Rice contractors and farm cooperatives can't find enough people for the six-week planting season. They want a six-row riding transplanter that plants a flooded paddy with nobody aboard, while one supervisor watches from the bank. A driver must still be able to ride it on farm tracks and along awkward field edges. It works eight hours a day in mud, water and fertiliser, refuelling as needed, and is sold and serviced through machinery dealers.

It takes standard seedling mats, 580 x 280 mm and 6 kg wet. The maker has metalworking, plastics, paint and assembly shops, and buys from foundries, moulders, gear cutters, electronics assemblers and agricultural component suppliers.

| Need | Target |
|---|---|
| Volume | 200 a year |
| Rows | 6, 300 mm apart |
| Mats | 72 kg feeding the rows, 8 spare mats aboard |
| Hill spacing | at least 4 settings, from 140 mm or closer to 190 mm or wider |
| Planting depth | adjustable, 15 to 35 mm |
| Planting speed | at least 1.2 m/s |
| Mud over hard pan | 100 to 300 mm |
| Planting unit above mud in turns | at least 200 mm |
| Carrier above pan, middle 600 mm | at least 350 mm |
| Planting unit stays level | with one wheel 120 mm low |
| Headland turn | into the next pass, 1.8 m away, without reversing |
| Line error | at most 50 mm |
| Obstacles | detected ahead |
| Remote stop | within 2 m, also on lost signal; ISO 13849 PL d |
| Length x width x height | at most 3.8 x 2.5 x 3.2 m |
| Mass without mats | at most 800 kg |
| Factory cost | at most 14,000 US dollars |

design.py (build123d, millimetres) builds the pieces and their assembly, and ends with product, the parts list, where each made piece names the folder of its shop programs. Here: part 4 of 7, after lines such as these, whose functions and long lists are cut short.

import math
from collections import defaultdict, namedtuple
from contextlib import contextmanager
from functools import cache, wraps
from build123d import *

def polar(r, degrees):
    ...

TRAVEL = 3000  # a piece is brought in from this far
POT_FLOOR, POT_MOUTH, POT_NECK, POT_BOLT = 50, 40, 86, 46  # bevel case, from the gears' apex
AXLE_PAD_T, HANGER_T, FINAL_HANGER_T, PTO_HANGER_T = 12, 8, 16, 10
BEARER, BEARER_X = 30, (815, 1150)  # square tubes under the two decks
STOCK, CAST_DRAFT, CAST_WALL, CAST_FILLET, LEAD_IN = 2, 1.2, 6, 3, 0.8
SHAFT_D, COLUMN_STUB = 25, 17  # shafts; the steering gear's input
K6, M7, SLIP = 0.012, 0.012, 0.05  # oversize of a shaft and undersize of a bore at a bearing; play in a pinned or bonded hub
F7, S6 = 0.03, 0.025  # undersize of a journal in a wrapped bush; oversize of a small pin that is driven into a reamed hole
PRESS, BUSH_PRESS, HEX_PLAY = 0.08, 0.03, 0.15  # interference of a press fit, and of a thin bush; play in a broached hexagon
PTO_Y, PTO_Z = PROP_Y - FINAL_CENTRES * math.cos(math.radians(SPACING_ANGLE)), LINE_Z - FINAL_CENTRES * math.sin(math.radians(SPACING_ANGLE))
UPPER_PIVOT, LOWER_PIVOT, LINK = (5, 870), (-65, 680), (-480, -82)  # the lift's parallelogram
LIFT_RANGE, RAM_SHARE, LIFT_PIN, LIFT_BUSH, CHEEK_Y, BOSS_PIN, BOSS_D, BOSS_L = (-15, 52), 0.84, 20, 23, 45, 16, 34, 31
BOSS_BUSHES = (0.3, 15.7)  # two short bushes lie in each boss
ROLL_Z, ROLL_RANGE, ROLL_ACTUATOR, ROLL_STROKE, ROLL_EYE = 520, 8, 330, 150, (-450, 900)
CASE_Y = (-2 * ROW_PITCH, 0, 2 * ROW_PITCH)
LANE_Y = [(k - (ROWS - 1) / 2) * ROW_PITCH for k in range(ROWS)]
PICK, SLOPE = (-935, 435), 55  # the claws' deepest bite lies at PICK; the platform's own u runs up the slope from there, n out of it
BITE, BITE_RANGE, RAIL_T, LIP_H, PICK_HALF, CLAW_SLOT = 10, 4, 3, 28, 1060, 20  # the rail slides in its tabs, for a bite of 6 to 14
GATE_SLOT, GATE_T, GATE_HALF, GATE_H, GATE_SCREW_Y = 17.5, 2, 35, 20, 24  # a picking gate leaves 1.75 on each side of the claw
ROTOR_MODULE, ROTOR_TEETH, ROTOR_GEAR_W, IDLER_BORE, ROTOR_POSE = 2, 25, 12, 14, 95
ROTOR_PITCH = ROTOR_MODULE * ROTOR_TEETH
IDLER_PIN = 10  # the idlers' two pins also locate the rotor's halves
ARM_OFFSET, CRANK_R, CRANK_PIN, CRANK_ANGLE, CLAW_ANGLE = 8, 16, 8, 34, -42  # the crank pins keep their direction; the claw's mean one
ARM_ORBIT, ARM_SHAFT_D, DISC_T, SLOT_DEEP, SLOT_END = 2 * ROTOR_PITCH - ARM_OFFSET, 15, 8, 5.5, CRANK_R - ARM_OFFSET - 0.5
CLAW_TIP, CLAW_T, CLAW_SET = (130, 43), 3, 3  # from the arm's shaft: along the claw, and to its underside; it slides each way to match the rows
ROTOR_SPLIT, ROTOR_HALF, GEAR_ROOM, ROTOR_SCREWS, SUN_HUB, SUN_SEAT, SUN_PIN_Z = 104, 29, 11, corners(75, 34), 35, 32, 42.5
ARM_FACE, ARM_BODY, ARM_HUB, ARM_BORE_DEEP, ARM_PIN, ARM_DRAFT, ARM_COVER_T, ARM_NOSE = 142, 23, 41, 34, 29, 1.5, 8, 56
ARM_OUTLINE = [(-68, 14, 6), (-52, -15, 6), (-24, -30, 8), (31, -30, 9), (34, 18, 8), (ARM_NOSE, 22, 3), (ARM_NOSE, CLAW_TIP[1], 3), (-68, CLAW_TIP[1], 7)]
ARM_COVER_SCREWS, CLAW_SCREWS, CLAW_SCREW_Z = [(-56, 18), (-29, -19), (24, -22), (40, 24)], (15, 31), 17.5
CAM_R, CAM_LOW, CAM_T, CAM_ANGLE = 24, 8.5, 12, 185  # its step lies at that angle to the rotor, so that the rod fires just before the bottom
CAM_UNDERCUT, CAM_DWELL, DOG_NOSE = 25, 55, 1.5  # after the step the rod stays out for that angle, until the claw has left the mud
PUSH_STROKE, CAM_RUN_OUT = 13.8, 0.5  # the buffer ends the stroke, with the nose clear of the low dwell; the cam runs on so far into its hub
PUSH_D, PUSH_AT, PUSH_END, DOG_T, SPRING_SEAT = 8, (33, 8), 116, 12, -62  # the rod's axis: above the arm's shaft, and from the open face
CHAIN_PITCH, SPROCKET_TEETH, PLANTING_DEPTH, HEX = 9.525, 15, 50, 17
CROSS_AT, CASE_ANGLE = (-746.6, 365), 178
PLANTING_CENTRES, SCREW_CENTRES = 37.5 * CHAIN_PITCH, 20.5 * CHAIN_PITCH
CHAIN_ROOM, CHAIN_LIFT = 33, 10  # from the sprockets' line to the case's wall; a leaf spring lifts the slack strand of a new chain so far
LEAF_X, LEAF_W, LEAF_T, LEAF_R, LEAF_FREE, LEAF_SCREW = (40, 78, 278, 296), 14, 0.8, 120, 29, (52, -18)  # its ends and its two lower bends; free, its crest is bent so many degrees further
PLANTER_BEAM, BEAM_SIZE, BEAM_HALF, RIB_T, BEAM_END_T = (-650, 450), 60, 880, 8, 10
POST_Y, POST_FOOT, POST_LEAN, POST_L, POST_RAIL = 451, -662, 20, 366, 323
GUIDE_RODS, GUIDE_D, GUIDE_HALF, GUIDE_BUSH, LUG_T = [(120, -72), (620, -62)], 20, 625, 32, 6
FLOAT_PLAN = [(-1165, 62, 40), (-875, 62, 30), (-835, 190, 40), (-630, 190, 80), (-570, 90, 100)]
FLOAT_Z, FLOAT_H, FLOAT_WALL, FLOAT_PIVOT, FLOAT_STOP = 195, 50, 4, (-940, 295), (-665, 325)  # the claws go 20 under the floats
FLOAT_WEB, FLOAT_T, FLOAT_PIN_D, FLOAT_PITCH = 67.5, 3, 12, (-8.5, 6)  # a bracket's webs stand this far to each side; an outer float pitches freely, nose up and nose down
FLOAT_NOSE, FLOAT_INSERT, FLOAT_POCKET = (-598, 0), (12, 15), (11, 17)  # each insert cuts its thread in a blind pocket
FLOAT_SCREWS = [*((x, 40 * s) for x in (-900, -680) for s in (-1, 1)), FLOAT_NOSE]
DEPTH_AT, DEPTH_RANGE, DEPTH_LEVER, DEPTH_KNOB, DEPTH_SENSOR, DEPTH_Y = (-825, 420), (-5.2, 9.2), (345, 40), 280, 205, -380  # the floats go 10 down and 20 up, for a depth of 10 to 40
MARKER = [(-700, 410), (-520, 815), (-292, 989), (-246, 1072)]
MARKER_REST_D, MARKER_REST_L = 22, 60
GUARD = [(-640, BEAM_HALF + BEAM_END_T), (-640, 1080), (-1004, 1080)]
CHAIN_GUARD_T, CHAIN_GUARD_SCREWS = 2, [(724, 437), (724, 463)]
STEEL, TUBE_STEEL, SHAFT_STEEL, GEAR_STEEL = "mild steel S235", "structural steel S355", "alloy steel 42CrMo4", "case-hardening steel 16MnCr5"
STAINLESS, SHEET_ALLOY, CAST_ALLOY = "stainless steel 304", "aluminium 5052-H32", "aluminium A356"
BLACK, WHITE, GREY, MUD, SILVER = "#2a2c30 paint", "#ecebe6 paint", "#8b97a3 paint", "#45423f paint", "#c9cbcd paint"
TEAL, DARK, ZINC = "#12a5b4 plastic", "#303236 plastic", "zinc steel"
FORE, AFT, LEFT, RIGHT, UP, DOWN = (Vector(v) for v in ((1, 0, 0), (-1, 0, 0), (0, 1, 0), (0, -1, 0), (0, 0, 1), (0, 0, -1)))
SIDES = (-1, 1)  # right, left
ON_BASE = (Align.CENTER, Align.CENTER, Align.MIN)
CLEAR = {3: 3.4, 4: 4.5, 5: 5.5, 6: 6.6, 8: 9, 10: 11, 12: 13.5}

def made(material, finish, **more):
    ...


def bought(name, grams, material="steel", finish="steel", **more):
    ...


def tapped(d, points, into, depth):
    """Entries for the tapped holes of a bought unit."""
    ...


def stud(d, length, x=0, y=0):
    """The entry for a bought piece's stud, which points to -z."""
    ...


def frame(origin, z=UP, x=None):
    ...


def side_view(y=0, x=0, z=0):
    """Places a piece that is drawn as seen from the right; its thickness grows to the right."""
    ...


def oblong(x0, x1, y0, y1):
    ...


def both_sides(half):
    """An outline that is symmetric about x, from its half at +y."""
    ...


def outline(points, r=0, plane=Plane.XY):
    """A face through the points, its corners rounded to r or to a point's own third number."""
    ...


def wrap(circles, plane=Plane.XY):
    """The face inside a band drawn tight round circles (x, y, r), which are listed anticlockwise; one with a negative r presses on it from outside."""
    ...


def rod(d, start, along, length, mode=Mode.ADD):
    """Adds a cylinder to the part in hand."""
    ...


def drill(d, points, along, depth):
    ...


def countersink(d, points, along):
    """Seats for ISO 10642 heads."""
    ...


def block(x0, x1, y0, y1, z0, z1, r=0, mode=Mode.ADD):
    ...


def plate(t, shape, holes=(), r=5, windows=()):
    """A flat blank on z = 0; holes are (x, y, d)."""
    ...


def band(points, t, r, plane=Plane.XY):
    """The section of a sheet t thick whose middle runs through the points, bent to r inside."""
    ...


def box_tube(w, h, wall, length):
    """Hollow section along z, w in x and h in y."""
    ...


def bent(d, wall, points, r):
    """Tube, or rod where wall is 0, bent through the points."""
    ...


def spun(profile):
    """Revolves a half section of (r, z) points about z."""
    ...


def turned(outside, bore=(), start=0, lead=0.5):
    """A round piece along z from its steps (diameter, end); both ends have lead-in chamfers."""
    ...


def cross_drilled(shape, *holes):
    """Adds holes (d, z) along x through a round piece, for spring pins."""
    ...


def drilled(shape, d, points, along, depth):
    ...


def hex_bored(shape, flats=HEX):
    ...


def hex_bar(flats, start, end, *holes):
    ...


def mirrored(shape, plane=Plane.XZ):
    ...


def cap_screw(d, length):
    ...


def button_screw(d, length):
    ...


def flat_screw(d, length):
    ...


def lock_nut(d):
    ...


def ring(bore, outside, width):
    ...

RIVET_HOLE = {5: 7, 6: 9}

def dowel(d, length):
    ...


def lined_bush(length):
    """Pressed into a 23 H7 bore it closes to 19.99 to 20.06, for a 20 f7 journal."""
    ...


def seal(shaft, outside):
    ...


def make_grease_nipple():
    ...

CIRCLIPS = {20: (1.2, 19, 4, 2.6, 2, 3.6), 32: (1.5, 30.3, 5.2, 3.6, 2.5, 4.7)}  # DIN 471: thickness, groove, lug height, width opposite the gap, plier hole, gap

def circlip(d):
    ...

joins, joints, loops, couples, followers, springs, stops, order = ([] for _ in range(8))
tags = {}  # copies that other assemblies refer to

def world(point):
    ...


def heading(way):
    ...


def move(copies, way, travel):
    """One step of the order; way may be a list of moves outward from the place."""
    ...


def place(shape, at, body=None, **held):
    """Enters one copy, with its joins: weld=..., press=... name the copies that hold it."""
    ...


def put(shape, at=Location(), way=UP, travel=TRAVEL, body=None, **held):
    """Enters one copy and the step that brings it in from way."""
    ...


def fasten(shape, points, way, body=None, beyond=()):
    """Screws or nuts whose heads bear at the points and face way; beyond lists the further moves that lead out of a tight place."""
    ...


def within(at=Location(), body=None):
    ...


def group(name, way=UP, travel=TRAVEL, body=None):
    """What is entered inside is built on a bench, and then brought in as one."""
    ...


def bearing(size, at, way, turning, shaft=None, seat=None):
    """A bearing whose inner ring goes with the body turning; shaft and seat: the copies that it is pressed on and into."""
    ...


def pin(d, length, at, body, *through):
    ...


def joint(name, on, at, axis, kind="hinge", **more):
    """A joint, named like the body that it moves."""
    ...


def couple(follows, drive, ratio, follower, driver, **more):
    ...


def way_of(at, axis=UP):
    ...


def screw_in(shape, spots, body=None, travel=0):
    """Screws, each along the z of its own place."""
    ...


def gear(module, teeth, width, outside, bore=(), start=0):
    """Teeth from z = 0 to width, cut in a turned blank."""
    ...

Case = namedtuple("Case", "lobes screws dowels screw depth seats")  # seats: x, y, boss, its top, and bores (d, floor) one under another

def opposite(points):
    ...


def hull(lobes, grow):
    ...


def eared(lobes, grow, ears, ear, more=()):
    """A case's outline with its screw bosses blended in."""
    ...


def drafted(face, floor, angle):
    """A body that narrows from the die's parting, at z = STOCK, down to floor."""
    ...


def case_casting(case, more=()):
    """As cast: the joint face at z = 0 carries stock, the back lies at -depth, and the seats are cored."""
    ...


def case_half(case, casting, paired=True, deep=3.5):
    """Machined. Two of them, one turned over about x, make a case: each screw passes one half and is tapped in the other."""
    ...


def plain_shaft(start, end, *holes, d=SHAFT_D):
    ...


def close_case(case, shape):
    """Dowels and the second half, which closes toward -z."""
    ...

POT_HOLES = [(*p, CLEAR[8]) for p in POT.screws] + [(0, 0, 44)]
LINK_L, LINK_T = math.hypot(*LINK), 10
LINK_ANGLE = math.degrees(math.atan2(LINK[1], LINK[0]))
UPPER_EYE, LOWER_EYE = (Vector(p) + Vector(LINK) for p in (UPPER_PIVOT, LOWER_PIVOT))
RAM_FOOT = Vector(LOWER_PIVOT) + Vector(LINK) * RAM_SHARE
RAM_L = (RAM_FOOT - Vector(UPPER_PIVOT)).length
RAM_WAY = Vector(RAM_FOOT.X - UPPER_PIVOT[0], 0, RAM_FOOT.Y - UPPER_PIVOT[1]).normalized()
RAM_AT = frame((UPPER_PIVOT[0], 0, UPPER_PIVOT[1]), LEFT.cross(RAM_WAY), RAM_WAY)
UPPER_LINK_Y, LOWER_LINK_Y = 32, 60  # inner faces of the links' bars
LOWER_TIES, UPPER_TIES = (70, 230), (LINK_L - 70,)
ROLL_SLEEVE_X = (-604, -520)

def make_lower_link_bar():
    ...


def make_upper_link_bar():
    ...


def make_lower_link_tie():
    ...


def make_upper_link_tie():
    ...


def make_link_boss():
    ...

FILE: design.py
@made(TUBE_STEEL, BLACK)
def make_ram_boss():
    """Holds a long lift pin: two at the ram's foot, and one inside the left plate at each end of the lower link."""
    return cross_drilled(turned([(BOSS_D, 72)], [(LIFT_PIN, 72)], lead=1), (6, BOSS_PIN))


LONG_PIN_HALF, PIN_LOCK_Y = CHEEK_Y + HANGER_T + 1 + BOSS_L, CHEEK_Y - BOSS_PIN


def lift_pin(half, seat=0):
    """A 20 f7 pin. Where it has a step under its head, that is driven into a plate, so that only the links' bushes turn and wear."""
    step = [(LIFT_PIN + 0.04, seat - half)] if seat else []
    return turned([(30, -half), *step, (LIFT_PIN - F7, half + 0.2), (LIFT_PIN - 1, half + 1.5), (LIFT_PIN - F7, half + 6)], start=-half - 5)


@made(SHAFT_STEEL, ZINC)
def make_short_lift_pin():
    return lift_pin(CHEEK_Y + HANGER_T, HANGER_T)


@made(SHAFT_STEEL, ZINC)
def make_long_lift_pin():
    """Both its ends are journals, so it has no step; a spring pin through a plain boss keeps it from turning."""
    return cross_drilled(lift_pin(LONG_PIN_HALF), (6, -PIN_LOCK_Y))


def upright(point, y=0):
    """A place on a lift pin's axis; a cross hole there stands across the link's pull."""
    return side_view(y, *tuple(point)[:2]) * Rot(0, 0, LINK_ANGLE - 90)


def cheek(name, shape, s, point, way, held):
    """One of two side plates; the left one carries the boss for a long lift pin."""
    at = side_view(s * (CHEEK_Y + HANGER_T / 2) + HANGER_T / 2)
    if s < 0:
        return put(shape, at, way, weld=held)
    with group(f"left {name}", way):
        side = put(shape, at, weld=held)
        tags["boss", name] = put(make_ram_boss(), upright(point, CHEEK_Y), RIGHT, weld=side)
    return side


@made(TUBE_STEEL, BLACK)
def make_hitch_cheek():
    return plate(HANGER_T, [(-600, 482), (-516, 482), (-512, 590), (-444, 770), (-444, 850), (-482, 850), (-503, 790), (-600, 565)], [(UPPER_EYE.X, UPPER_EYE.Y, LIFT_PIN), (LOWER_EYE.X, LOWER_EYE.Y, LIFT_PIN)], 12)


@made(STEEL, BLACK)
def make_hitch_web():
    return plate(HANGER_T, oblong(-CHEEK_Y, CHEEK_Y, -35, 35), [(0, 0, 56.3)], 2)


@made(STEEL, BLACK)
def make_hitch_horn():
    return plate(HANGER_T, [(-CHEEK_Y, -68, 2), (CHEEK_Y, -68, 2), (CHEEK_Y, -52), (14, -30), (14, 14, 10), (-14, 14, 10), (-14, -30), (-CHEEK_Y, -52)], [(0, 0, 8)])


@made(TUBE_STEEL, BLACK)
def make_roll_sleeve():
    length = ROLL_SLEEVE_X[1] - ROLL_SLEEVE_X[0]
    return turned([(56, length)], [(44, length)])


@bought("flanged plain bush 40 x 44 x 30", 70, "sintered bronze", "bronze")
def make_roll_bush():
    return turned([(52, 0), (44, 28)], [(40, 28)], -2)


RAM = "hydraulic cylinder 40/25 x 200, bushed eye ends for 20 mm pins, 180 bar, with CAN stroke sensor"
RAM_PORTS, RAM_SENSOR, RAM_STROKE = (46, 274), 310, 200
RAM_BORE = 40  # bore
RAM_ROD = 25  # rod diameter
RAM_CLOSED = 375  # from pin to pin, closed
RAM_TUBE = 50  # tube's outside diameter
RAM_PIN = 20  # pin diameter
RAM_EYE = 40  # eye's or fork's outside diameter
RAM_EYE_W = 25  # width of the eye or fork, along the pin
RAM_SLOT = 0  # gap in the fork (0 = an eye)
RAM_NECK = 24  # from a pin to the shoulder behind it
RAM_BASE = 18  # thickness of the base
RAM_PISTON = 32  # length of the piston
RAM_GLAND = 65  # length of the gland that guides the rod
RAM_PORT = 13.2  # port thread's outside diameter


def ram_eye(x, way):
    with BuildPart() as end:  # an eye, or a fork when SLOT isn't 0
        with Locations(Location((x, 0, 0), (90, 0, 0))):
            Cylinder(RAM_EYE / 2, RAM_EYE_W)
        with Locations((x + way * RAM_NECK / 2, 0, 0)):
            Box(RAM_NECK, RAM_EYE_W, RAM_EYE * 0.8)
        with Locations(Location((x, 0, 0), (90, 0, 0))):
            Cylinder(RAM_PIN / 2 + 0.1, RAM_EYE_W, mode=Mode.SUBTRACT)
        if RAM_SLOT:
            with Locations((x, 0, 0)):
                Box(RAM_EYE + 3, RAM_SLOT, RAM_EYE + 3, mode=Mode.SUBTRACT)
    return end.part


@bought(RAM, 2583, finish=BLACK, threads=[{"male": False, "d": RAM_PORT, "pitch": 1.337, "from": [x, 0, 35], "to": [x, 0, 23]} for x in RAM_PORTS])
def make_lift_cylinder():
    front = RAM_CLOSED - RAM_NECK - 12
    with BuildPart() as barrel:
        with Locations(Location(((RAM_NECK + front) / 2, 0, 0), (0, 90, 0))):
            Cylinder(RAM_TUBE / 2, front - RAM_NECK)
        chamfer(barrel.edges().filter_by(GeomType.CIRCLE), 2)
        with BuildSketch(Plane.YZ.offset(front - 10)):
            Circle(RAM_TUBE / 2)
            Circle(RAM_TUBE / 2 - 1, mode=Mode.SUBTRACT)
        extrude(amount=1.5, mode=Mode.SUBTRACT)  # the joint of the screwed gland
        for x in (RAM_NECK + RAM_BASE + 4, front - RAM_GLAND):  # oil ports
            with Locations((x, 0, RAM_TUBE / 4 + 5)):
                Cylinder(RAM_PORT / 2 + 4, RAM_TUBE / 2 + 10)
            with Locations((x, 0, RAM_TUBE / 2 + 4)):
                Cylinder(RAM_PORT / 2, 12, mode=Mode.SUBTRACT)
        with Locations(Location(((RAM_NECK + RAM_BASE + front - RAM_GLAND) / 2, 0, 0), (0, 90, 0))):
            Cylinder(RAM_BORE / 2, front - RAM_GLAND - RAM_NECK - RAM_BASE, mode=Mode.SUBTRACT)
        with Locations(Location((front - RAM_GLAND / 2, 0, 0), (0, 90, 0))):
            Cylinder(RAM_ROD / 2 + 0.05, RAM_GLAND + 2, mode=Mode.SUBTRACT)
        rod(14, (RAM_SENSOR, 0, RAM_TUBE / 2 - 2), UP, 16)  # the stroke sensor's socket
        add(ram_eye(0, 1))
    return barrel.part


@bought(RAM, 1660, finish="chrome")
def make_lift_rod():
    tail = RAM_NECK + RAM_BASE
    with BuildPart() as piston:
        with Locations(Location((tail + RAM_PISTON / 2, 0, 0), (0, 90, 0))):
            Cylinder(RAM_BORE / 2 - 0.05, RAM_PISTON)
        with Locations(Location(((tail + RAM_CLOSED - RAM_NECK + 2) / 2, 0, 0), (0, 90, 0))):
            Cylinder(RAM_ROD / 2, RAM_CLOSED - RAM_NECK + 2 - tail)
        add(ram_eye(RAM_CLOSED, -1))
    return piston.part


def link(name, pivot, bar, tie, inner, t, ties, bosses):
    """Two bars, their ties and bosses (x, piece, inner end), welded."""
    with group(name, UP if name == "upper link" else AFT, body=name), within(side_view(0, *pivot) * Rot(0, 0, LINK_ANGLE)):
        first = put(bar, Pos(0, 0, -inner - t))
        spacers = [put(tie, Pos(x, 0, -inner), weld=first) for x in ties]
        bars = first, put(bar, Pos(0, 0, inner), weld=spacers)
        for s, held in zip(SIDES, bars):
            for x, boss, start in bosses:
                tags[name, x, s] = put(boss, frame((x, 0, s * start), UP * s, RIGHT), UP * s, weld=held)
        for s in SIDES:
            for x, _, start in bosses[:2]:
                for z in BOSS_BUSHES:
                    put(lined_bush(15), frame((x, 0, s * (start + z)), UP * s), UP * s, press=tags[name, x, s])


def pivot_pin(shape, half, point, body, seat=(), boss=None):
    name = put(shape, upright(point), LEFT, 2 * half + 20, body, press=seat)
    put(circlip(LIFT_PIN), side_view(-half - 0.25, *tuple(point)[:2]), RIGHT, 20, body, snap=name)
    if boss:
        pin(6, 34, upright(point, PIN_LOCK_Y), body, name, boss)

def lift():
    short, outside = CHEEK_Y + HANGER_T, CHEEK_Y + HANGER_T + 1
    link("lift", LOWER_PIVOT, make_lower_link_bar(), make_lower_link_tie(), LOWER_LINK_Y, LINK_T, LOWER_TIES,
         [(0, make_link_boss(), outside), (LINK_L, make_link_boss(), outside), (LINK_L * RAM_SHARE, make_ram_boss(), RAM_EYE_W / 2 + 0.5)])
    pivot_pin(make_long_lift_pin(), LONG_PIN_HALF, LOWER_PIVOT, "frame", boss=tags["boss", "tower"])
    move([place(make_lift_cylinder(), RAM_AT, "lift cylinder"), place(make_lift_rod(), RAM_AT * Pos(RAM_L - RAM_CLOSED, 0), "lift rod")], UP, TRAVEL)
    pivot_pin(make_long_lift_pin(), LONG_PIN_HALF, RAM_FOOT, "lift", boss=tags["lift", LINK_L * RAM_SHARE, -1])
    link("upper link", UPPER_PIVOT, make_upper_link_bar(), make_upper_link_tie(), UPPER_LINK_Y, HANGER_T, UPPER_TIES, [(x, make_link_boss(), RAM_EYE_W / 2 + 1) for x in (0, LINK_L)])
    pivot_pin(make_short_lift_pin(), short, UPPER_PIVOT, "frame", tags["tower", 1])
    with group("hitch", AFT, body="hitch"):
        sleeve = put(make_roll_sleeve(), frame((ROLL_SLEEVE_X[0], 0, ROLL_Z), FORE))
        webs = [put(make_hitch_web(), frame((x, 0, ROLL_Z), FORE), FORE * s, weld=sleeve) for s, x in zip(SIDES, (ROLL_SLEEVE_X[0] + 12, ROLL_SLEEVE_X[1] - 12 - HANGER_T))]
        cheeks = [cheek("cheek", make_hitch_cheek(), s, LOWER_EYE, LEFT * s, webs) for s in SIDES]
        put(make_hitch_horn(), frame((ROLL_EYE[0] - HANGER_T, 0, ROLL_EYE[1]), FORE), weld=cheeks)
        for s, x in zip(SIDES, ROLL_SLEEVE_X):
            put(make_roll_bush(), frame((x, 0, ROLL_Z), AFT * s), FORE * s, press=sleeve)
    pivot_pin(make_long_lift_pin(), LONG_PIN_HALF, LOWER_EYE, "hitch", boss=tags["boss", "cheek"])
    pivot_pin(make_short_lift_pin(), short, UPPER_EYE, "hitch", cheeks[1])
    at = lambda p: (tuple(p)[0], 0, tuple(p)[1])
    joint("lift", "frame", at(LOWER_PIVOT), LEFT, range=list(LIFT_RANGE))
    joint("hitch", "lift", at(LOWER_EYE), LEFT)
    joint("upper link", "frame", at(UPPER_PIVOT), LEFT)
    joint("lift cylinder", "frame", at(UPPER_PIVOT), LEFT)
    joint("lift rod", "lift cylinder", at(RAM_FOOT), RAM_WAY, "slide", range=[RAM_CLOSED - RAM_L, RAM_CLOSED + RAM_STROKE - RAM_L])
    loops.extend([{"between": ["upper link", "hitch"], "at": at(UPPER_EYE), "axis": list(LEFT)}, {"between": ["lift rod", "lift"], "at": at(RAM_FOOT), "axis": list(LEFT)}])


# ---------------------------------------------------------------- Planter: planting cases, rotors and arms
U, N = Vector(*polar(1, SLOPE)), Vector(*polar(1, SLOPE + 90))  # as seen from the right
PLATFORM = frame((PICK[0], 0, PICK[1]), (N.X, 0, N.Y), Vector(U.X, 0, U.Y))  # x is u, z is n


def on_slope(u, n):
    p = Vector(PICK) + U * u + N * n
    return p.X, p.Y


ROTOR_AT = tuple(c + d for c, d in zip(CROSS_AT, polar(PLANTING_CENTRES, CASE_ANGLE)))
CROSS_Z = CROSS_AT[1]
SCREW_AT = tuple(c + d for c, d in zip(CROSS_AT, polar(SCREW_CENTRES, 85)))
PLANTING_EAR = CHAIN_ROOM + 8
PLANTING = Case([(0, 0, CHAIN_ROOM), (PLANTING_CENTRES, 0, CHAIN_ROOM)], [(30, PLANTING_EAR), (130, -PLANTING_EAR), (310, PLANTING_EAR)], [(-PLANTING_EAR, 0), (PLANTING_CENTRES + PLANTING_EAR, 0)], 6, PLANTING_DEPTH,
                [(0, 0, 68, -22, [(47 - M7, -34), (40, -PLANTING_DEPTH)]), (PLANTING_CENTRES, 0, 68, -22, [(42 - M7, -34), (SUN_SEAT, -PLANTING_DEPTH)])])
RIB_SCREWS = [tuple((Pos(*CROSS_AT) * Rot(0, 0, CASE_ANGLE) * Pos(*p)).position)[:2] for p in opposite(PLANTING.screws)[:2]]
SPROCKET_R = CHAIN_PITCH / 2 / math.sin(math.pi / SPROCKET_TEETH)
CHAIN_Z, QUILL_PIN, CROSS_PIN = -8, 76, CASE_Y[2] + PLANTING_DEPTH + RIB_T + 5


CHAIN_OUTSIDE = SPROCKET_R + 4.1
LEAF_AT = Pos(0, CHAIN_ROOM, STOCK) * Rot(-CAST_DRAFT, 0, 0) * frame((0, 0, CHAIN_Z - STOCK), RIGHT, FORE)  # on the drafted lower wall, under the slack strand
WALL_HOLE = LEAF_AT * frame((*LEAF_SCREW, -CAST_WALL), DOWN)


@made(CAST_ALLOY, "#6f6b68 paint")
def make_planting_case_half():
    """A pin through its end clocks the sun gear. The hole in its wall holds the tensioner in one half, and a grease nipple in the other."""
    with BuildPart() as half:
        add(case_half(PLANTING, case_casting(PLANTING)))
        drill(6, [(PLANTING_CENTRES, 0, -SUN_PIN_Z)], FORE, PLANTING_EAR + 12)
        drill(6, [(WALL_HOLE * Pos(0, 0, 1)).position], -way_of(WALL_HOLE), CAST_WALL + 2)
    return half.part


@made("spring steel", "blackened steel", flexible=True)
def make_chain_tensioner():
    """A bowed leaf, screwed at its front and sliding at its tail. Free, its crest stands 26 higher: it presses with 25 N, and takes up 1% of wear."""
    (start, rise, fall, end), t, crest = LEAF_X, LEAF_T, LEAF_AT.position.Y - CHAIN_OUTSIDE + CHAIN_LIFT + 1.2
    with BuildPart() as leaf:
        extrude(band([(start, t / 2), (rise, t / 2), ((rise + fall) / 2, crest), (fall, t / 2), (end, t / 2)], t, LEAF_R, Plane.XZ), LEAF_W / 2, both=True)
        extrude(outline([(start, 0), (start, LEAF_SCREW[1] - 11, 3), (start + 24, LEAF_SCREW[1] - 11, 3), (start + 24, 0)]), t)
        drill(CLEAR[6], [LEAF_SCREW], UP, t)
    return leaf.part


@made(SHAFT_STEEL, "steel")
def make_input_quill():
    return hex_bored(turned([(SHAFT_D + K6, PLANTING_DEPTH)], start=-PLANTING_DEPTH))


@made(SHAFT_STEEL, "steel")
def make_bevel_quill():
    blank = turned([(SHAFT_D + K6, QUILL_PIN + 8)], start=-POT_FLOOR)
    return drilled(hex_bored(blank), 5, [(0, -SHAFT_D, QUILL_PIN)], LEFT, 2 * SHAFT_D)


DEPTH_ARM_Y = [y + s * (FLOAT_WEB - 5) for y in CASE_Y for s in SIDES]  # their middles: one on each side of a case
SCREW_CHAIN_Y = CASE_Y[2] + 66


@made("steel C45", ZINC)
def make_planter_cross_shaft():
    """z runs to the right."""
    return hex_bar(HEX, -SCREW_CHAIN_Y - 26, CROSS_PIN + 10, (6, -SCREW_CHAIN_Y - 12), (5, QUILL_PIN - PTO_Y), (5, CROSS_PIN))


@made("steel C45", ZINC)
def make_depth_shaft():
    return hex_bar(HEX, -DEPTH_ARM_Y[-1] - 10, DEPTH_ARM_Y[-1] + 10, (5, -CASE_Y[2] + 46), *[(3, y) for y in DEPTH_ARM_Y])


def sprocket(bore, pinned=True):
    """06B, 15 teeth on z = 0; bore 0 is the hexagon's."""
    with BuildPart() as part:
        add(turned([(49.6, 2.6), (34, 20)], [(bore, 20)] if bore else (), -2.6))
        drill(7.2, [(*polar(SPROCKET_R + 0.3, 360 * k / SPROCKET_TEETH), -3) for k in range(SPROCKET_TEETH)], UP, 5.6)
        drill(6, [(0, -20, 12)], LEFT, 40) if pinned else None
    return part.part if bore else hex_bored(part.part)


@bought("sprocket 06B, 15 teeth, bore 25", 90)
def make_input_sprocket():
    return sprocket(SHAFT_D + SLIP, False)


@bought("sprocket 06B, 15 teeth, bore 20", 120)
def make_sprocket():
    return sprocket(20 + SLIP)


@bought("sprocket 06B, 15 teeth, hexagon bore 17", 120)
def make_hexagon_sprocket():
    return sprocket(0)


def chain(centres, lift=0):
    crest = lambda r: [(centres / 2, CHAIN_OUTSIDE - lift + LEAF_R, r - CHAIN_OUTSIDE - LEAF_R)] if lift else []
    loop = lambda r: wrap([(0, 0, r), (centres, 0, r), *crest(r)])
    with BuildPart() as part:
        extrude(loop(CHAIN_OUTSIDE) - loop(SPROCKET_R - 4.1), 5.5, both=True)
        extrude(loop(24.85), 2.85, both=True, mode=Mode.SUBTRACT)
    return part.part


@bought("roller chain 06B-1, 90 pitches", 350, finish="blackened steel")
def make_planting_chain():
    return chain(PLANTING_CENTRES, CHAIN_LIFT)


@bought("roller chain 06B-1, 56 pitches", 220, finish="blackened steel")
def make_screw_chain():
    return chain(SCREW_CENTRES)


ROTOR_PIN_Z, GEAR_Z, DISC_Z = ROTOR_SPLIT + 20, ROTOR_SPLIT - GEAR_ROOM + 0.5, ROTOR_SPLIT + GEAR_ROOM - 0.5 - DISC_T
ROTOR_OD = ROTOR_MODULE * (ROTOR_TEETH + 2)


@made(SHAFT_STEEL, "steel")
def make_rotor_shaft():
    end = ROTOR_SPLIT + ROTOR_HALF
    return plain_shaft(-end, end, (6, -ROTOR_PIN_Z), (6, CHAIN_Z + 12), (6, ROTOR_PIN_Z), d=20)


def rotor_gear(outside, bore, start):
    return gear(ROTOR_MODULE, ROTOR_TEETH, ROTOR_GEAR_W, outside, bore, start)


def drilled_gear(blank, *hole):
    part = drilled(blank, *hole)
    part.gearing = blank.gearing
    return part


@made(SHAFT_STEEL, "steel")
def make_sun_gear():
    """Its pin hole lies under a tooth; the rotor's seal runs on its hub."""
    blank = rotor_gear([(SUN_SEAT - SLIP, PLANTING_DEPTH - GEAR_Z), (SUN_HUB, 0), (ROTOR_OD, ROTOR_GEAR_W)], [(20.5, ROTOR_GEAR_W)], 35 - GEAR_Z)
    return drilled_gear(blank, 6, [(0, 0, SUN_PIN_Z - GEAR_Z)], FORE, 20)


@made(SHAFT_STEEL, "steel")
def make_idler_gear():
    return rotor_gear([(ROTOR_OD, ROTOR_GEAR_W)], [(IDLER_BORE, ROTOR_GEAR_W)], 0)


@bought("oil-filled plain bush 10 x 14 x 20", 11, "sintered bronze", "bronze")
def make_idler_bush():
    return turned([(IDLER_BORE + BUSH_PRESS, 20)], [(10.08, 20)], lead=0.3)


@made(SHAFT_STEEL, "steel")
def make_planet_shaft():
    """The crank pin's hole lies under a tooth, and is the timing mark."""
    return drilled_gear(rotor_gear([(20 - F7, 0), (ROTOR_OD, ROTOR_GEAR_W)], (), -14.5), CRANK_PIN, [(CRANK_R, 0, 0)], UP, ROTOR_GEAR_W)


@bought("hardened dowel pin ISO 8734 8 x 16", 6)
def make_crank_pin():
    return turned([(CRANK_PIN + 0.012, 16)])


@made(GEAR_STEEL, "steel")
def make_arm_shaft():
    """The crank pin runs in the slot of its disc, on +x."""
    with BuildPart() as shaft:
        add(cross_drilled(turned([(ROTOR_OD, DISC_T), (ARM_SHAFT_D - 0.04, ARM_FACE + ARM_BORE_DEEP - 1 - DISC_Z)]), (5, ARM_FACE + ARM_PIN - DISC_Z)))
        with BuildSketch(), Locations((SLOT_END + 15, 0)):
            SlotCenterToCenter(30, CRANK_PIN + 0.07)
        extrude(amount=SLOT_DEEP, mode=Mode.SUBTRACT)
    return shaft.part


ROTOR_LOBES = [(-2 * ROTOR_PITCH, 0, 28.5), (2 * ROTOR_PITCH, 0, 28.5)]
IDLERS, PLANETS, ARM_SHAFTS = ([(s * r, 0) for s in SIDES] for r in (ROTOR_PITCH, 2 * ROTOR_PITCH, ARM_ORBIT))


def rotor_casting():
    """The joint face lies on z = 0 and carries stock; the pocket for the gears is cast."""
    with BuildPart() as half:
        add(drafted(eared(ROTOR_LOBES, 5.5, ROTOR_SCREWS, 6.5), -ROTOR_HALF, ARM_DRAFT))
        add(drafted(hull(ROTOR_LOBES, 0), -GEAR_ROOM, ARM_DRAFT), mode=Mode.SUBTRACT)
    return half.part


def rotor_half(screw, pin_hole, *bores):
    """Bores are (diameter, places, depth)."""
    with BuildPart() as half:
        add(rotor_casting())
        split(bisect_by=Plane.XY, keep=Keep.BOTTOM)
        for d, points, depth in (*bores, (pin_hole, IDLERS, 24), (screw, ROTOR_SCREWS, ROTOR_HALF)):
            drill(d, points, DOWN, depth)
    return half.part


@made(CAST_ALLOY, "#6f6b68 paint")
def make_inner_rotor_half():
    return rotor_half(CLEAR[5], IDLER_PIN, (SUN_HUB + 1, [(0, 0)], ROTOR_HALF), (47, [(0, 0)], GEAR_ROOM + 12), (23, PLANETS, GEAR_ROOM + 15.5))


@made(CAST_ALLOY, "#6f6b68 paint")
def make_outer_rotor_half():
    """It slips over the two idler pins, which are pressed into the inner half."""
    return drilled(rotor_half(5, IDLER_PIN + SLIP, (20 + SLIP, [(0, 0)], ROTOR_HALF), (20, ARM_SHAFTS, ROTOR_HALF)), 6, [(0, -40, ROTOR_SPLIT - ROTOR_PIN_Z)], LEFT, 80)


CAM_Z = ARM_FACE + 0.3


def cam_outline():
    """The step's tip lies on +x. The dog's nose goes round it anticlockwise: off the step, along the low dwell, and up half an eccentric circle."""
    tip, foot, rise, top = (CAM_R, 0), polar(CAM_LOW, -CAM_UNDERCUT), polar(CAM_LOW, CAM_DWELL), polar(CAM_R, CAM_DWELL + 180)
    centre = (Vector(rise) + Vector(top)) / 2
    with BuildSketch() as sketch:
        with BuildLine():
            Line(tip, foot)
            ThreePointArc(foot, (CAM_LOW, 0), rise)
            ThreePointArc(rise, centre + Vector(*polar((CAM_R + CAM_LOW) / 2, CAM_DWELL + 90)), top)
            ThreePointArc(top, (0, -CAM_R), tip)
        make_face()
        fillet(sketch.vertices().sort_by_distance(foot)[0], 3.2)
    return sketch.face()


def cam_blank():
    return turned([(20 + 2 * BUSH_PRESS, 0), (2 * CAM_R, CAM_T)], [(ARM_SHAFT_D + 2 * BUSH_PRESS, CAM_T)], ROTOR_SPLIT + GEAR_ROOM - CAM_Z)


@made("phosphor bronze", "bronze")
def make_cam_bush():
    """The bearing of a right arm. Its step lets the push rod fire, and clocks it in the tool that presses it into the rotor."""
    with BuildPart() as cam:
        add(cam_blank())
        extrude(Pos(0, 0, -CAM_RUN_OUT) * (Face(Wire.make_circle(CAM_R + 2)) - cam_outline()), CAM_T + CAM_RUN_OUT, dir=UP, mode=Mode.SUBTRACT)
    return cam.part


@made("phosphor bronze", "bronze")
def make_left_cam_bush():
    return mirrored(make_cam_bush())


DOG_BACK, DOG_FRONT, DOG_LEG, DOG_Z = -CAM_R - 6, -15, -45, PUSH_AT[1] - DOG_T / 2
DOG_PIN_X, PUSH_SPIGOT, PUSH_SEAL, PUSHER_D, PUSHER_T, PUSHER_SEAT, BUFFER_X = (DOG_BACK + DOG_FRONT) / 2, 6, (12, 3), 14, 6, 6, -1.3


def arm_casting():
    """For a right rotor: x along the claw, the open face on z = 0."""
    top, under, back = PUSH_AT[0] + 6, PUSH_AT[0] - 5.6, DOG_LEG - 1.5
    room = [(6, top, 1), (SPRING_SEAT, top, 1), (SPRING_SEAT, under, 1), (-38, under, 2), (back, 9, 6), (back, -9.5, 2), (-26.5, -9.5, 2), (-11, -25.5, 10), (11, -25.5, 10), (25.5, -11, 10), (25.5, 11, 10), (6, 27, 3)]
    with BuildPart() as arm:
        extrude(outline(ARM_OUTLINE), ARM_BODY, taper=ARM_DRAFT)
        extrude(outline(room), DOG_Z + DOG_T + 0.5, taper=ARM_DRAFT, mode=Mode.SUBTRACT)
        with Locations((0, 0, ARM_BODY)):
            Cone(13.5, 13, ARM_HUB - ARM_BODY, align=ON_BASE)
    return arm.part


CLAW_SEAT = Pos(0, CLAW_TIP[1], 0) * Rot(ARM_DRAFT, 0, 0) * frame((0, 0, 0), LEFT, FORE)  # on the drafted top; its y runs toward the rotor
SLOT_WAY = Vector(*polar(1, CRANK_ANGLE - CLAW_ANGLE))  # of the shaft's slot and pin, from the claw
SEAL_FLOOR = ARM_NOSE - 1 - PUSH_SEAL[1]


@made(CAST_ALLOY, "#b7b4ae paint")
def make_right_arm_housing():
    """Packed with grease."""
    with BuildPart() as arm:
        add(arm_casting())
        drill(ARM_SHAFT_D, [(0, 0)], UP, ARM_BORE_DEEP)
        drill(CLEAR[3], ARM_COVER_SCREWS, UP, ARM_BODY)
        drill(5, [SLOT_WAY * -15 + UP * ARM_PIN], SLOT_WAY, 30)
        drill(PUSH_D + SLIP, [(0, *PUSH_AT)], FORE, ARM_NOSE)
        drill(PUSH_SEAL[0], [(SEAL_FLOOR, *PUSH_AT)], FORE, 10)
        with Locations(Plane((SEAL_FLOOR, *PUSH_AT), z_dir=-FORE)):
            Cone(PUSH_SEAL[0] / 2, 0, 0.3 * PUSH_SEAL[0], align=ON_BASE, mode=Mode.SUBTRACT)
        drill(4, [(CLAW_SEAT * Pos(x, -CLAW_SCREW_Z)).position for x in CLAW_SCREWS], -way_of(CLAW_SEAT), 12)
    return arm.part


@made(CAST_ALLOY, "#b7b4ae paint")
def make_left_arm_housing():
    return mirrored(make_right_arm_housing(), Plane.XY)


@made(SHEET_ALLOY, "#b7b4ae paint")
def make_arm_cover():
    return plate(ARM_COVER_T, ARM_OUTLINE, [(0, 0, 30)] + [(*p, 3) for p in ARM_COVER_SCREWS])


@made("stainless steel 303", "steel")
def make_push_rod():
    """Along z, as x of the arm with the rod held back; its tail guides the spring."""
    return cross_drilled(turned([(PUSH_SPIGOT - 0.02, DOG_FRONT), (PUSH_D, PUSH_END - PUSHER_T), (PUSHER_SEAT + S6, PUSH_END)], start=DOG_BACK - 14), (2, DOG_PIN_X))


@made("stainless steel 303", "steel")
def make_pusher():
    """Bears on the block of soil between the tines."""
    return ring(PUSHER_SEAT, PUSHER_D, PUSHER_T)


@made("steel C45", "steel")
def make_push_dog():
    """Its nose rides on the cam and drops off the step, which then turns on inside its hollow leg; its head carries the push rod."""
    low, high, apex = PUSH_AT[0] - 5.5, PUSH_AT[0] + 5.2, DOG_NOSE / math.tan(math.radians(15)) - CAM_R - DOG_NOSE
    nose = [(apex - (8 + DOG_NOSE) / math.tan(math.radians(30)), -8, 2), (apex, DOG_NOSE, DOG_NOSE), (DOG_LEG + 4.5, DOG_NOSE)]
    shape = [(DOG_BACK, high), (DOG_BACK, low), (-37, 22, 4), (DOG_LEG, 8, 4), (DOG_LEG, -8), *nose, (-38.5, 11.5, 10), (-31, 21.5, 10), (-19, low, 4), (DOG_FRONT, low), (DOG_FRONT, high)]
    blank = plate(DOG_T, shape, [(DOG_PIN_X, PUSH_AT[0], 2)], 1)
    return drilled(blank, PUSH_SPIGOT, [(DOG_BACK, PUSH_AT[0], DOG_T / 2)], FORE, DOG_FRONT - DOG_BACK)


@bought("rod seal with wiper lip 8 x 12 x 3", 1, "rubber NBR", "black rubber")
def make_push_rod_seal():
    return ring(PUSH_D + 0.06, *PUSH_SEAL)


@bought("polyurethane buffer sleeve 8 x 11 x 7, 95 Shore A", 1, "TPU", "black rubber")
def make_push_buffer():
    """Takes the dog's whole blow, in line with the rod; the nose meets the cam again on its rise."""
    return ring(PUSH_D + 0.2, 11, 7)


@made("stainless steel 420", "steel")
def make_claw():
    """Two tines, on either side of the push rod's middle."""
    mid, tip, root = -PUSH_AT[1], CLAW_TIP[0], CLAW_SCREWS[0] - 10
    shape = [(root, mid + 7, 1), (root, -ARM_BODY - 0.5, 2), (CLAW_SCREWS[1] + 9, -ARM_BODY - 0.5, 2), (CLAW_SCREWS[1] + 19, mid - 7, 5), (tip, mid - 7), (tip, mid - 4), (tip - 26, mid - 2), (tip - 26, mid + 2), (tip, mid + 4), (tip, mid + 7)]
    return plate(CLAW_T, shape, r=0, windows=[wrap([(x + s * CLAW_SET, -CLAW_SCREW_Z, CLEAR[4] / 2) for s in SIDES]) for x in CLAW_SCREWS])


def crank(angle):
    """From an arm's shaft to its crank pin, when the arm lies at that angle round the rotor."""
    return Vector(*polar(ARM_OFFSET, angle)) + Vector(*polar(CRANK_R, CRANK_ANGLE))


def attitude(angle):
    """The claw's direction there: 30 degrees down at the mat, and 72 down in the mud."""
    return math.degrees(math.atan2(crank(angle).Y, crank(angle).X)) - CRANK_ANGLE + CLAW_ANGLE


def fired(angle):
    """How far the push rod stands out there: fully from the bottom of the claw's path until it is clear of the mud."""
    past = (180 - angle - CAM_ANGLE + attitude(angle)) % 360  # how far the step has turned beyond the nose
    if not math.degrees(DOG_NOSE / CAM_R) < past < CAM_DWELL + 180:
        return 0
    along, across = polar((CAM_R - CAM_LOW) / 2, max(0, past - CAM_DWELL))
    return min(PUSH_STROKE, CAM_R + DOG_NOSE + along - math.sqrt(((CAM_R + CAM_LOW) / 2 + DOG_NOSE) ** 2 - across**2))


def push_spring(out):
    return ring(8, 10, DOG_BACK + out - SPRING_SEAT - 0.4)


PUSH_SPRING = "shot-peened stainless compression spring 1 x 10 x 80, 24 coils, 0.55 N/mm"


@bought(PUSH_SPRING, 4, "stainless spring steel 301")
def make_push_spring():
    return push_spring(0)


@bought(PUSH_SPRING + ", fired", 4, "stainless spring steel 301")
def make_firing_spring():
    return push_spring(fired(ROTOR_POSE + 180))


def flat_at(s, z, t):
    """A flat piece t thick that lies from z outward on side s, drawn as on the right."""
    return Pos(0, 0, z if s < 0 else -z - t)


def on_rotor(s, point, z, angle):
    """Places a round piece from z outward on side s, with its x at that angle."""
    return frame((*point, -s * z), DOWN * s, Vector(*polar(1, angle)))


def planting_arm(name, rotor, s, angle, shaft, outer):
    """The bench is seen from the right, about the rotor's axis."""
    out, push, centre = DOWN * s, f"{name} push rod", polar(ARM_ORBIT, angle)
    with within(Pos(*centre) * Rot(0, 0, attitude(angle)), name):
        with group(f"{name} cam", out):
            cam = put(make_cam_bush() if s < 0 else make_left_cam_bush(), on_rotor(s, (0, 0), CAM_Z, angle + CAM_ANGLE - attitude(angle)), body=rotor, press=outer)
            with group(f"{name} cover", -out):
                cover = put(make_arm_cover(), flat_at(s, ARM_FACE - ARM_COVER_T, ARM_COVER_T))
                put(seal(20, 30), flat_at(s, ARM_FACE - ARM_COVER_T + 0.5, 7), -out, press=cover)
        with group(name, out):
            housing = put(make_right_arm_housing() if s < 0 else make_left_arm_housing(), Pos(0, 0, -s * ARM_FACE))
            ahead, line = fired(angle), Vector(0, PUSH_AT[0], -s * (ARM_FACE + PUSH_AT[1]))
            put(make_push_rod_seal(), frame(line + FORE * SEAL_FLOOR, FORE), FORE, press=housing)
            dog = put(make_push_dog(), Pos(ahead, 0) * flat_at(s, ARM_FACE + DOG_Z, DOG_T), -out, body=push)
            seat, tail = (line + FORE * x for x in (SPRING_SEAT + 0.4, DOG_BACK + ahead))
            springs.append({"copy": put(make_firing_spring() if ahead else make_push_spring(), frame(seat, FORE), -out), "from": [name, world(seat)], "to": [push, world(tail)]})
            buffer = put(make_push_buffer(), frame(line + FORE * BUFFER_X, FORE), -out)
            finger = put(make_push_rod(), frame(line + FORE * ahead, FORE, UP), FORE, body=push)
            put(make_pusher(), frame(line + FORE * (ahead + PUSH_END - PUSHER_T), FORE), FORE, body=push, press=finger)
            pin(2, DOG_T, frame(line + FORE * (DOG_PIN_X + ahead), FORE, -out), push, dog, finger)
            top = Pos(0, CLAW_TIP[1], -s * ARM_FACE) * Rot(-s * ARM_DRAFT, 0, 0)
            put(make_claw(), top * (frame((0, 0, 0), LEFT, FORE) if s < 0 else frame((0, CLAW_T, 0), RIGHT, FORE)), LEFT)
            fasten(cap_screw(4, 12), [(top * Pos(x, CLAW_T, -s * CLAW_SCREW_Z)).position for x in CLAW_SCREWS], way_of(top, LEFT))
        pin(5, 26, frame((0, 0, -s * (ARM_FACE + ARM_PIN)), UP, SLOT_WAY), name, housing, shaft)
        fasten(cap_screw(3, 30), [(*p, -s * (ARM_FACE + ARM_BODY)) for p in ARM_COVER_SCREWS], out)
        joint(name, rotor, (0, 0, -s * ARM_FACE), DOWN)
        joint(push, name, line + FORE * 30, FORE, "slide", range=[-ahead, PUSH_STROKE - ahead])
        followers.append({"joint": push, "between": [dog, cam], "toward": 1})
        stops.append({"joint": push, "at": PUSH_STROKE - ahead, "between": [dog, buffer]})
        loops.append({"between": [name, f"{name} planet"], "type": "slot", "at": world(SLOT_WAY * crank(angle).length + DOWN * s * (DISC_Z + 2)), "axis": heading(DOWN), "along": heading(SLOT_WAY)})


def planting_rotor(name, rotor, s, shaft, half):
    """Sun, idlers and planets are alike, so each planet keeps its attitude while the rotor turns."""
    out, angles = DOWN * s, (ROTOR_POSE + 180, ROTOR_POSE)
    joint_face = on_rotor(s, (0, 0), ROTOR_SPLIT, ROTOR_POSE)
    with group(f"{name} sun", out):
        sun = put(make_sun_gear(), on_rotor(s, (0, 0), GEAR_Z, CASE_ANGLE))
        with group(f"{name} inner half", -out, body=rotor):
            inner = put(make_inner_rotor_half(), joint_face)
            put(seal(SUN_HUB, 47), joint_face * Pos(0, 0, -GEAR_ROOM - 12), out, press=inner)
            for p in PLANETS:
                put(lined_bush(15), joint_face * Pos(*p, -GEAR_ROOM - 15), out, press=inner)
    pin(6, 34, on_rotor(s, polar(28.5, CASE_ANGLE), SUN_PIN_Z, CASE_ANGLE), "planter", sun, half)
    arm_shafts = []
    for k, angle in enumerate(angles, 1):
        idler, arm, idler_at, planet_at = f"{name} idler {k}", f"{name} arm {k}", polar(ROTOR_PITCH, angle), polar(2 * ROTOR_PITCH, angle)
        put(dowel(IDLER_PIN, 45), on_rotor(s, idler_at, ROTOR_SPLIT - 22.5, 0), out, body=rotor, press=inner)
        with group(idler, out, body=idler):
            at = on_rotor(s, idler_at, GEAR_Z, 2 * ROTOR_POSE - CRANK_ANGLE)
            middle = put(make_idler_gear(), at)
            put(make_idler_bush(), at, out, press=middle)
        with group(f"{arm} planet", out, body=f"{arm} planet"):
            at = on_rotor(s, planet_at, GEAR_Z, CRANK_ANGLE)
            planet = put(make_planet_shaft(), at)
            put(make_crank_pin(), at * Pos(CRANK_R, 0, 2), out, press=planet)
        arm_shafts.append(put(make_arm_shaft(), on_rotor(s, polar(ARM_ORBIT, angle), DISC_Z, attitude(angle) + CRANK_ANGLE - CLAW_ANGLE), out, body=arm))
        joint(idler, rotor, (*idler_at, -s * ROTOR_SPLIT), DOWN)
        joint(f"{arm} planet", rotor, (*planet_at, -s * GEAR_Z), DOWN)
        couple(idler, rotor, 1, middle, sun)
        couple(f"{arm} planet", idler, -1, planet, middle)
    outer = put(make_outer_rotor_half(), joint_face * Rot(180, 0, 0), out, body=rotor)
    screw_in(cap_screw(5, 45), [joint_face * frame((*p, -ROTOR_HALF), DOWN) for p in ROTOR_SCREWS], rotor)
    pin(6, 60, on_rotor(s, (0, 0), ROTOR_PIN_Z, ROTOR_POSE + 90), rotor, outer, shaft)
    for k, (angle, arm_shaft) in enumerate(zip(angles, arm_shafts), 1):
        planting_arm(f"{name} arm {k}", rotor, s, angle, arm_shaft, outer)

def planting_case(number, y):
    rotor = f"rotors {number}"
    hub_at, shaft_at = side_view(y, *CROSS_AT), side_view(y, *ROTOR_AT) * Rot(0, 0, ROTOR_POSE + 90)
    case_at = hub_at * Rot(0, 0, CASE_ANGLE)
    with group(f"planting case {number}", [LEFT * 2, DOWN * 400]):
        with group(f"chain drive {number}"):
            quill = put(make_input_quill(), hub_at, body="planter cross shaft")
            driver = put(make_input_sprocket(), hub_at * Pos(0, 0, CHAIN_Z), RIGHT, body="planter cross shaft", glue=quill)  # retaining compound
            with group(f"rotor shaft {number}", body=rotor):
                shaft = put(make_rotor_shaft(), shaft_at)
                driven = put(make_sprocket(), shaft_at * Pos(0, 0, CHAIN_Z) * Rot(0, 0, 90), RIGHT)
                pin(6, 34, shaft_at * Pos(0, 0, CHAIN_Z + 12), rotor, driven, shaft)
            belt = put(make_planting_chain(), case_at * Pos(0, 0, CHAIN_Z), "wound")
        halves = [f"Planting case half-{2 * number - k}" for k in (1, 0)]
        with within(case_at):
            for s, half in zip(SIDES, halves):
                bearing(6005, Pos(0, 0, 28 * s - 6), UP * s, "planter cross shaft", quill, half)
                bearing(6004, Pos(PLANTING_CENTRES, 0, 28 * s - 6), UP * s, rotor, shaft, half)
            with group(f"tensioner {number}", DOWN):
                tags["open half"] = put(make_planting_case_half())
                put(make_chain_tensioner(), LEAF_AT)
                screw_in(button_screw(6, 16), [WALL_HOLE])
                screw_in(lock_nut(6), [LEAF_AT * Pos(*LEAF_SCREW, LEAF_T)])
            close_case(PLANTING, make_planting_case_half())
            screw_in(make_grease_nipple(), [Rot(180, 0, 0) * WALL_HOLE])
            for s, half in zip(SIDES, halves):
                put(seal(25, 40), Pos(0, 0, (PLANTING_DEPTH - 3.5) * s - 3.5), UP * s, press=half)
            fasten(cap_screw(6, 65), [(*p, -PLANTING_DEPTH) for p in PLANTING.screws], DOWN)
            fasten(cap_screw(6, 65), [(*opposite(PLANTING.screws)[2], PLANTING_DEPTH)], UP)
        joint(rotor, "planter", (ROTOR_AT[0], y, ROTOR_AT[1]), LEFT)
        couples.append({"follows": rotor, "drive": "planter cross shaft", "between": [driver, driven], "belt": belt})
        with within(side_view(y, *ROTOR_AT)):
            for s, half in zip(SIDES, halves[::-1]):
                planting_rotor(f"row {2 * number - (s < 0)}", rotor, s, shaft, half)
    fasten(flat_screw(6, 70), [(x, y - PLANTING_DEPTH - RIB_T, z) for x, z in RIB_SCREWS], RIGHT)


# ---------------------------------------------------------------- Planter: frame, floats and input
BEAM_BACK, BEAM_FRONT = (PLANTER_BEAM[0] + s * BEAM_SIZE / 2 for s in SIDES)
BEAM_LOW, BEAM_TOP = (PLANTER_BEAM[1] + s * BEAM_SIZE / 2 for s in SIDES)
LUG_BOLTS, RAIL_TAB_U = [(-750, 468), (-708, 472)], 15
POST_AXIS = Vector(*polar(1, 90 - POST_LEAN))
MARKER_BOLT, MARKER_EYE, MARKER_REST = (-708, 385), (-696, 478), (-735, 366)


def on_post(s, forward=0):
    p = Vector(POST_FOOT, BEAM_TOP) + POST_AXIS * s + Vector(POST_AXIS.Y, -POST_AXIS.X) * forward
    return p.X, p.Y


@made(STEEL, MUD)
def make_planter_beam():
    guard_holes = [(-BEAM_SIZE / 2, PLANTER_BEAM[1] - z, BEAM_HALF + y) for y, z in CHAIN_GUARD_SCREWS]
    return drilled(box_tube(BEAM_SIZE, BEAM_SIZE, 2.5, 2 * BEAM_HALF), RIVET_HOLE[6], guard_holes, FORE, 3)


@made(STEEL, MUD)
def make_planter_rib():
    shape = [(BEAM_BACK, BEAM_TOP - 3, 0), (BEAM_BACK, BEAM_LOW, 0), (-640, BEAM_LOW, 0), (-640, 312), (-690, 312), (-740, 328), (-800, 345), (-860, 317), (-900, 317), (-925, 400), (*on_slope(3, -RAIL_T - 6), 0), (*on_slope(27, -RAIL_T - 6), 0), (*on_slope(27, -32), 3), (-862, 437), (-805, 446), (-765, 485), (-695, 488)]
    with BuildPart() as rib:
        add(plate(RIB_T, shape, [(*CROSS_AT, 30), (*DEPTH_AT, 20), (*FLOAT_STOP, 8), *[(*p, CLEAR[6]) for p in RIB_SCREWS], *[(*p, 8) for p in LUG_BOLTS]]))
        countersink(6, [(*p, RIB_T) for p in RIB_SCREWS], DOWN)  # a depth arm swings over the heads
    return rib.part


@made(STEEL, MUD)
def make_rail_tab():
    return plate(6, oblong(-13, 13, -20, 36), r=3, windows=[wrap([(s * BITE_RANGE, 22, CLEAR[5] / 2) for s in SIDES])])


@made(STEEL, "#9a9598 paint")
def make_planter_post():
    with BuildPart() as post:
        add(box_tube(BEARER, BEARER, 2, POST_L + 20).moved(Pos(0, 0, -20)))
        split(bisect_by=Plane((0, 0, 0), z_dir=(-POST_AXIS.X, 0, POST_AXIS.Y)))
    return post.part


@made(STEEL, "#9a9598 paint")
def make_post_rail():
    return box_tube(BEARER, BEARER, 2, 2 * POST_Y - BEARER)


@made(STEEL, MUD)
def make_lower_guide_lug():
    x, z = on_slope(*GUIDE_RODS[0])
    return plate(LUG_T, [(BEAM_BACK, BEAM_TOP - 3, 0), (x + 5, z + 24, 22), (x - 24, z + 14, 16), (x - 22, z - 22, 18), (x + 30, z - 30), (BEAM_BACK - 60, BEAM_LOW + 5), (BEAM_BACK, BEAM_LOW + 3, 0)], [(x, z, GUIDE_BUSH)])


@made(STEEL, "#9a9598 paint")
def make_upper_guide_lug():
    centre = on_slope(*GUIDE_RODS[1])
    with BuildSketch() as shape:
        add(wrap([(*on_post(POST_L), 14), (*centre, 23)]))
        add(outline([on_post(POST_L, -40), on_post(POST_L - 40, -40), on_post(POST_L - 40, 40), on_post(POST_L, 40)]), mode=Mode.SUBTRACT)
    return plate(LUG_T, shape.face(), [(*centre, GUIDE_BUSH)])


def lug_bush(press, bore):
    """Its lug lies about z = 0, between the flange and a circlip."""
    seat, half, (clip, groove, *_) = GUIDE_BUSH + press, LUG_T / 2, CIRCLIPS[GUIDE_BUSH]
    return turned([(seat, -half - clip - 0.2), (groove, -half - 0.1), (seat, half), (GUIDE_BUSH + 6, half + 2)], [(bore, half + 2)], -half - 4)


@made("acetal (POM)", "white plastic")
def make_guide_bush():
    return lug_bush(PRESS, GUIDE_D + 0.4)


@made("phosphor bronze", "bronze")
def make_screw_bush():
    """Greased; the collars on the shuttle screw bear on its two ends."""
    return lug_bush(BUSH_PRESS, 20.15)


def guide_bush(shape, at, lug):
    bush = put(shape, at, way_of(at), press=lug)
    put(circlip(GUIDE_BUSH), at * frame((0, 0, -LUG_T / 2 - 0.15), DOWN), -way_of(at), 20, snap=bush)
    return bush


@made(STEEL, MUD)
def make_roll_lug():
    return plate(HANGER_T, [(-42, BEAM_LOW + 6 - ROLL_Z), (42, BEAM_LOW + 6 - ROLL_Z), (32, 32, 26), (-32, 32, 26)], [(0, 0, 40.3)])


ROLL_PIN_X, ROLL_CAP_T = (BEAM_BACK - HANGER_T - 5, ROLL_SLEEVE_X[1] + 2.3), 5


@made(TUBE_STEEL, "steel")
def make_roll_pin():
    return drilled(turned([(39.94, ROLL_PIN_X[1])], start=ROLL_PIN_X[0], lead=1), 12, [(0, 0, ROLL_PIN_X[1])], DOWN, 36)


@made(STEEL, ZINC)
def make_thrust_washer():
    return plate(5, Face(Wire.make_circle(26)), [(0, 0, 40.4)])


@made(STEEL, ZINC)
def make_roll_pin_cap():
    return plate(ROLL_CAP_T, Face(Wire.make_circle(26)), [(0, 0, CLEAR[12])])


@made(TUBE_STEEL, "#9a9598 paint")
def make_roll_anchor():
    x, t = ROLL_EYE[0] - HANGER_T / 2, HANGER_T
    with BuildPart() as anchor:
        extrude(band([on_post(POST_RAIL - 12, (BEARER + t) / 2), on_post(POST_RAIL + 40, (BEARER + t) / 2), (x, 855), (x, ROLL_EYE[1] + 15)], t, 12, Plane.XZ), 25, both=True)
        drill(8, [(ROLL_EYE[0], 0, ROLL_EYE[1])], AFT, t)
    return anchor.part


@made(STEEL, MUD)
def make_input_case_hanger():
    x, z = BEAM_BACK - CROSS_AT[0], BEAM_LOW - CROSS_Z
    return plate(HANGER_T, [(-58, -58), (58, -58), (x + 45, z, 0), (x, z, 0), (x, z + 55, 0), (-58, 60)], POT_HOLES, 8)


@made(STEEL, "#a9a6a2 paint")
def make_beam_end():
    return plate(BEAM_END_T, [(BEAM_FRONT + 6, BEAM_TOP + 6), (BEAM_BACK - 10, BEAM_TOP + 6), (-728, 400), (-728, 355), (-665, 328), (BEAM_FRONT + 6, 328)], [(*MARKER_BOLT, 12)], 8)


@made(TUBE_STEEL, WHITE)
def make_planter_guard():
    return bent(22, 2, [(x, y, 0) for x, y in GUARD], 50)


@made(STEEL, "#c9c2b8 paint")
def make_marker_arm():
    return bent(12, 0, in_side_view(MARKER), 30)


@made(STEEL, "#c9c2b8 paint")
def make_marker_shoe():
    x, z = MARKER_EYE
    shape = [(MARKER_REST[0], 350), (-700, 354), (-660, 444), (x + 18, z - 8), (x + 14, z + 16, 12), (x - 16, z + 16, 12), (x - 16, z - 22), (MARKER_REST[0], 444)]
    return plate(6, shape, [(*MARKER_BOLT, CLEAR[12]), (x, z, 14)], windows=[outline([(-726, 402), (-714, 402), (-700, 438), (-726, 436)], 3)])


@made(STEEL, "#c9c2b8 paint")
def make_marker_rest():
    return ring(MARKER_REST_D - 4, MARKER_REST_D, MARKER_REST_L)


@made(STEEL, "#f0d5d2 paint")
def make_marker_blade():
    x, z = MARKER[-1]
    return plate(3, [(x - 16, z + 5), (x - 16, z - 25), (x + 2, z - 40), (x - 6, z - 236), (x + 20, z - 236), (x + 14, z + 5)], r=3)


@made(SHEET_ALLOY, "aluminium")
def make_pick_up_rail():
    """Drawn on the platform: the lip stops the mats, and each claw passes through a slot."""
    t = RAIL_T
    with BuildPart() as rail:
        extrude(band([(-BITE - t / 2, LIP_H), (-BITE - t / 2, -t / 2), (38.5, -t / 2), (38.5, -26)], t, t, Plane.XZ), PICK_HALF, both=True)
        for y in LANE_Y:
            block(-30, 5, y - CLAW_SLOT / 2, y + CLAW_SLOT / 2, -10, LIP_H + 1, mode=Mode.SUBTRACT)
            block(-30, 5, y - CLAW_SLOT, y + CLAW_SLOT, GATE_H, LIP_H + 1, mode=Mode.SUBTRACT)  # the arm's nose passes above the soil
        drill(CLEAR[5], RAIL_SCREWS + GATE_SCREWS, DOWN, t)
        countersink(5, RAIL_SCREWS + GATE_SCREWS, DOWN)  # the dividers and the mats slide over the heads
    return rail.part


RAIL_SCREWS = [(RAIL_TAB_U, y - PLANTING_DEPTH - RIB_T / 2 - 22, 0) for y in CASE_Y]
GATE_SCREWS = [(RAIL_TAB_U, y + s * GATE_SCREW_Y, 0) for y in LANE_Y for s in SIDES]


@made(STAINLESS, "steel")
def make_picking_gate():
    """Drawn on the platform, under the rail: the root mat shears on its edges. Its holes are large, so that it is centred on its claw."""
    t = GATE_T
    back, under = -BITE - RAIL_T - t / 2, -RAIL_T - t / 2
    with BuildPart() as gate:
        extrude(band([(back, GATE_H), (back, under), (RAIL_TAB_U + 11, under)], t, 2 * RAIL_T, Plane.XZ), GATE_HALF, both=True)
        block(-30, 5, -GATE_SLOT / 2, GATE_SLOT / 2, -10, GATE_H + 1, mode=Mode.SUBTRACT)
        drill(CLEAR[6], [(RAIL_TAB_U, s * GATE_SCREW_Y, 0) for s in SIDES], DOWN, RAIL_T + t)
    return gate.part


FLOAT_TOP = FLOAT_Z + FLOAT_H


def float_form(wall):
    """The float's body, wall inside its skin; the skin closes round each pocket."""
    with BuildPart() as form:
        extrude(outline(inset(both_sides(FLOAT_PLAN)[::-1], wall), plane=Plane.XY.offset(wall)), FLOAT_H - 2 * wall)
        fillet(form.edges().group_by(Axis.Z)[0], 20 - wall)
        fillet(form.edges().group_by(Axis.Z)[-1], 9 - wall)
        r, floor = FLOAT_POCKET[0] / 2 + wall, FLOAT_H - FLOAT_POCKET[1] - wall
        with Locations(*FLOAT_SCREWS):
            add(spun([(0, floor), (r, floor, wall), (r, FLOAT_H), (0, FLOAT_H)]), mode=Mode.SUBTRACT)
    return form.part


@made("HDPE", "#4f4a46 plastic")
def make_float():
    """A shut shell: no screw passes through its skin."""
    with BuildPart() as part:
        add(float_form(0))
        add(float_form(FLOAT_WALL), mode=Mode.SUBTRACT)
    return part.part


@bought("self-tapping threaded insert M8 x 15 for plastics, outer thread 12 x 1.5", 7, STAINLESS, "steel",
        threads=tapped(8, [(0, 0, 0)], DOWN, FLOAT_INSERT[1]) + [{**stud(*FLOAT_INSERT)[0], "pitch": -1.5}])
def make_float_insert():
    return turned([(FLOAT_INSERT[0], 0)], [(8, 0)], -FLOAT_INSERT[1], 0)
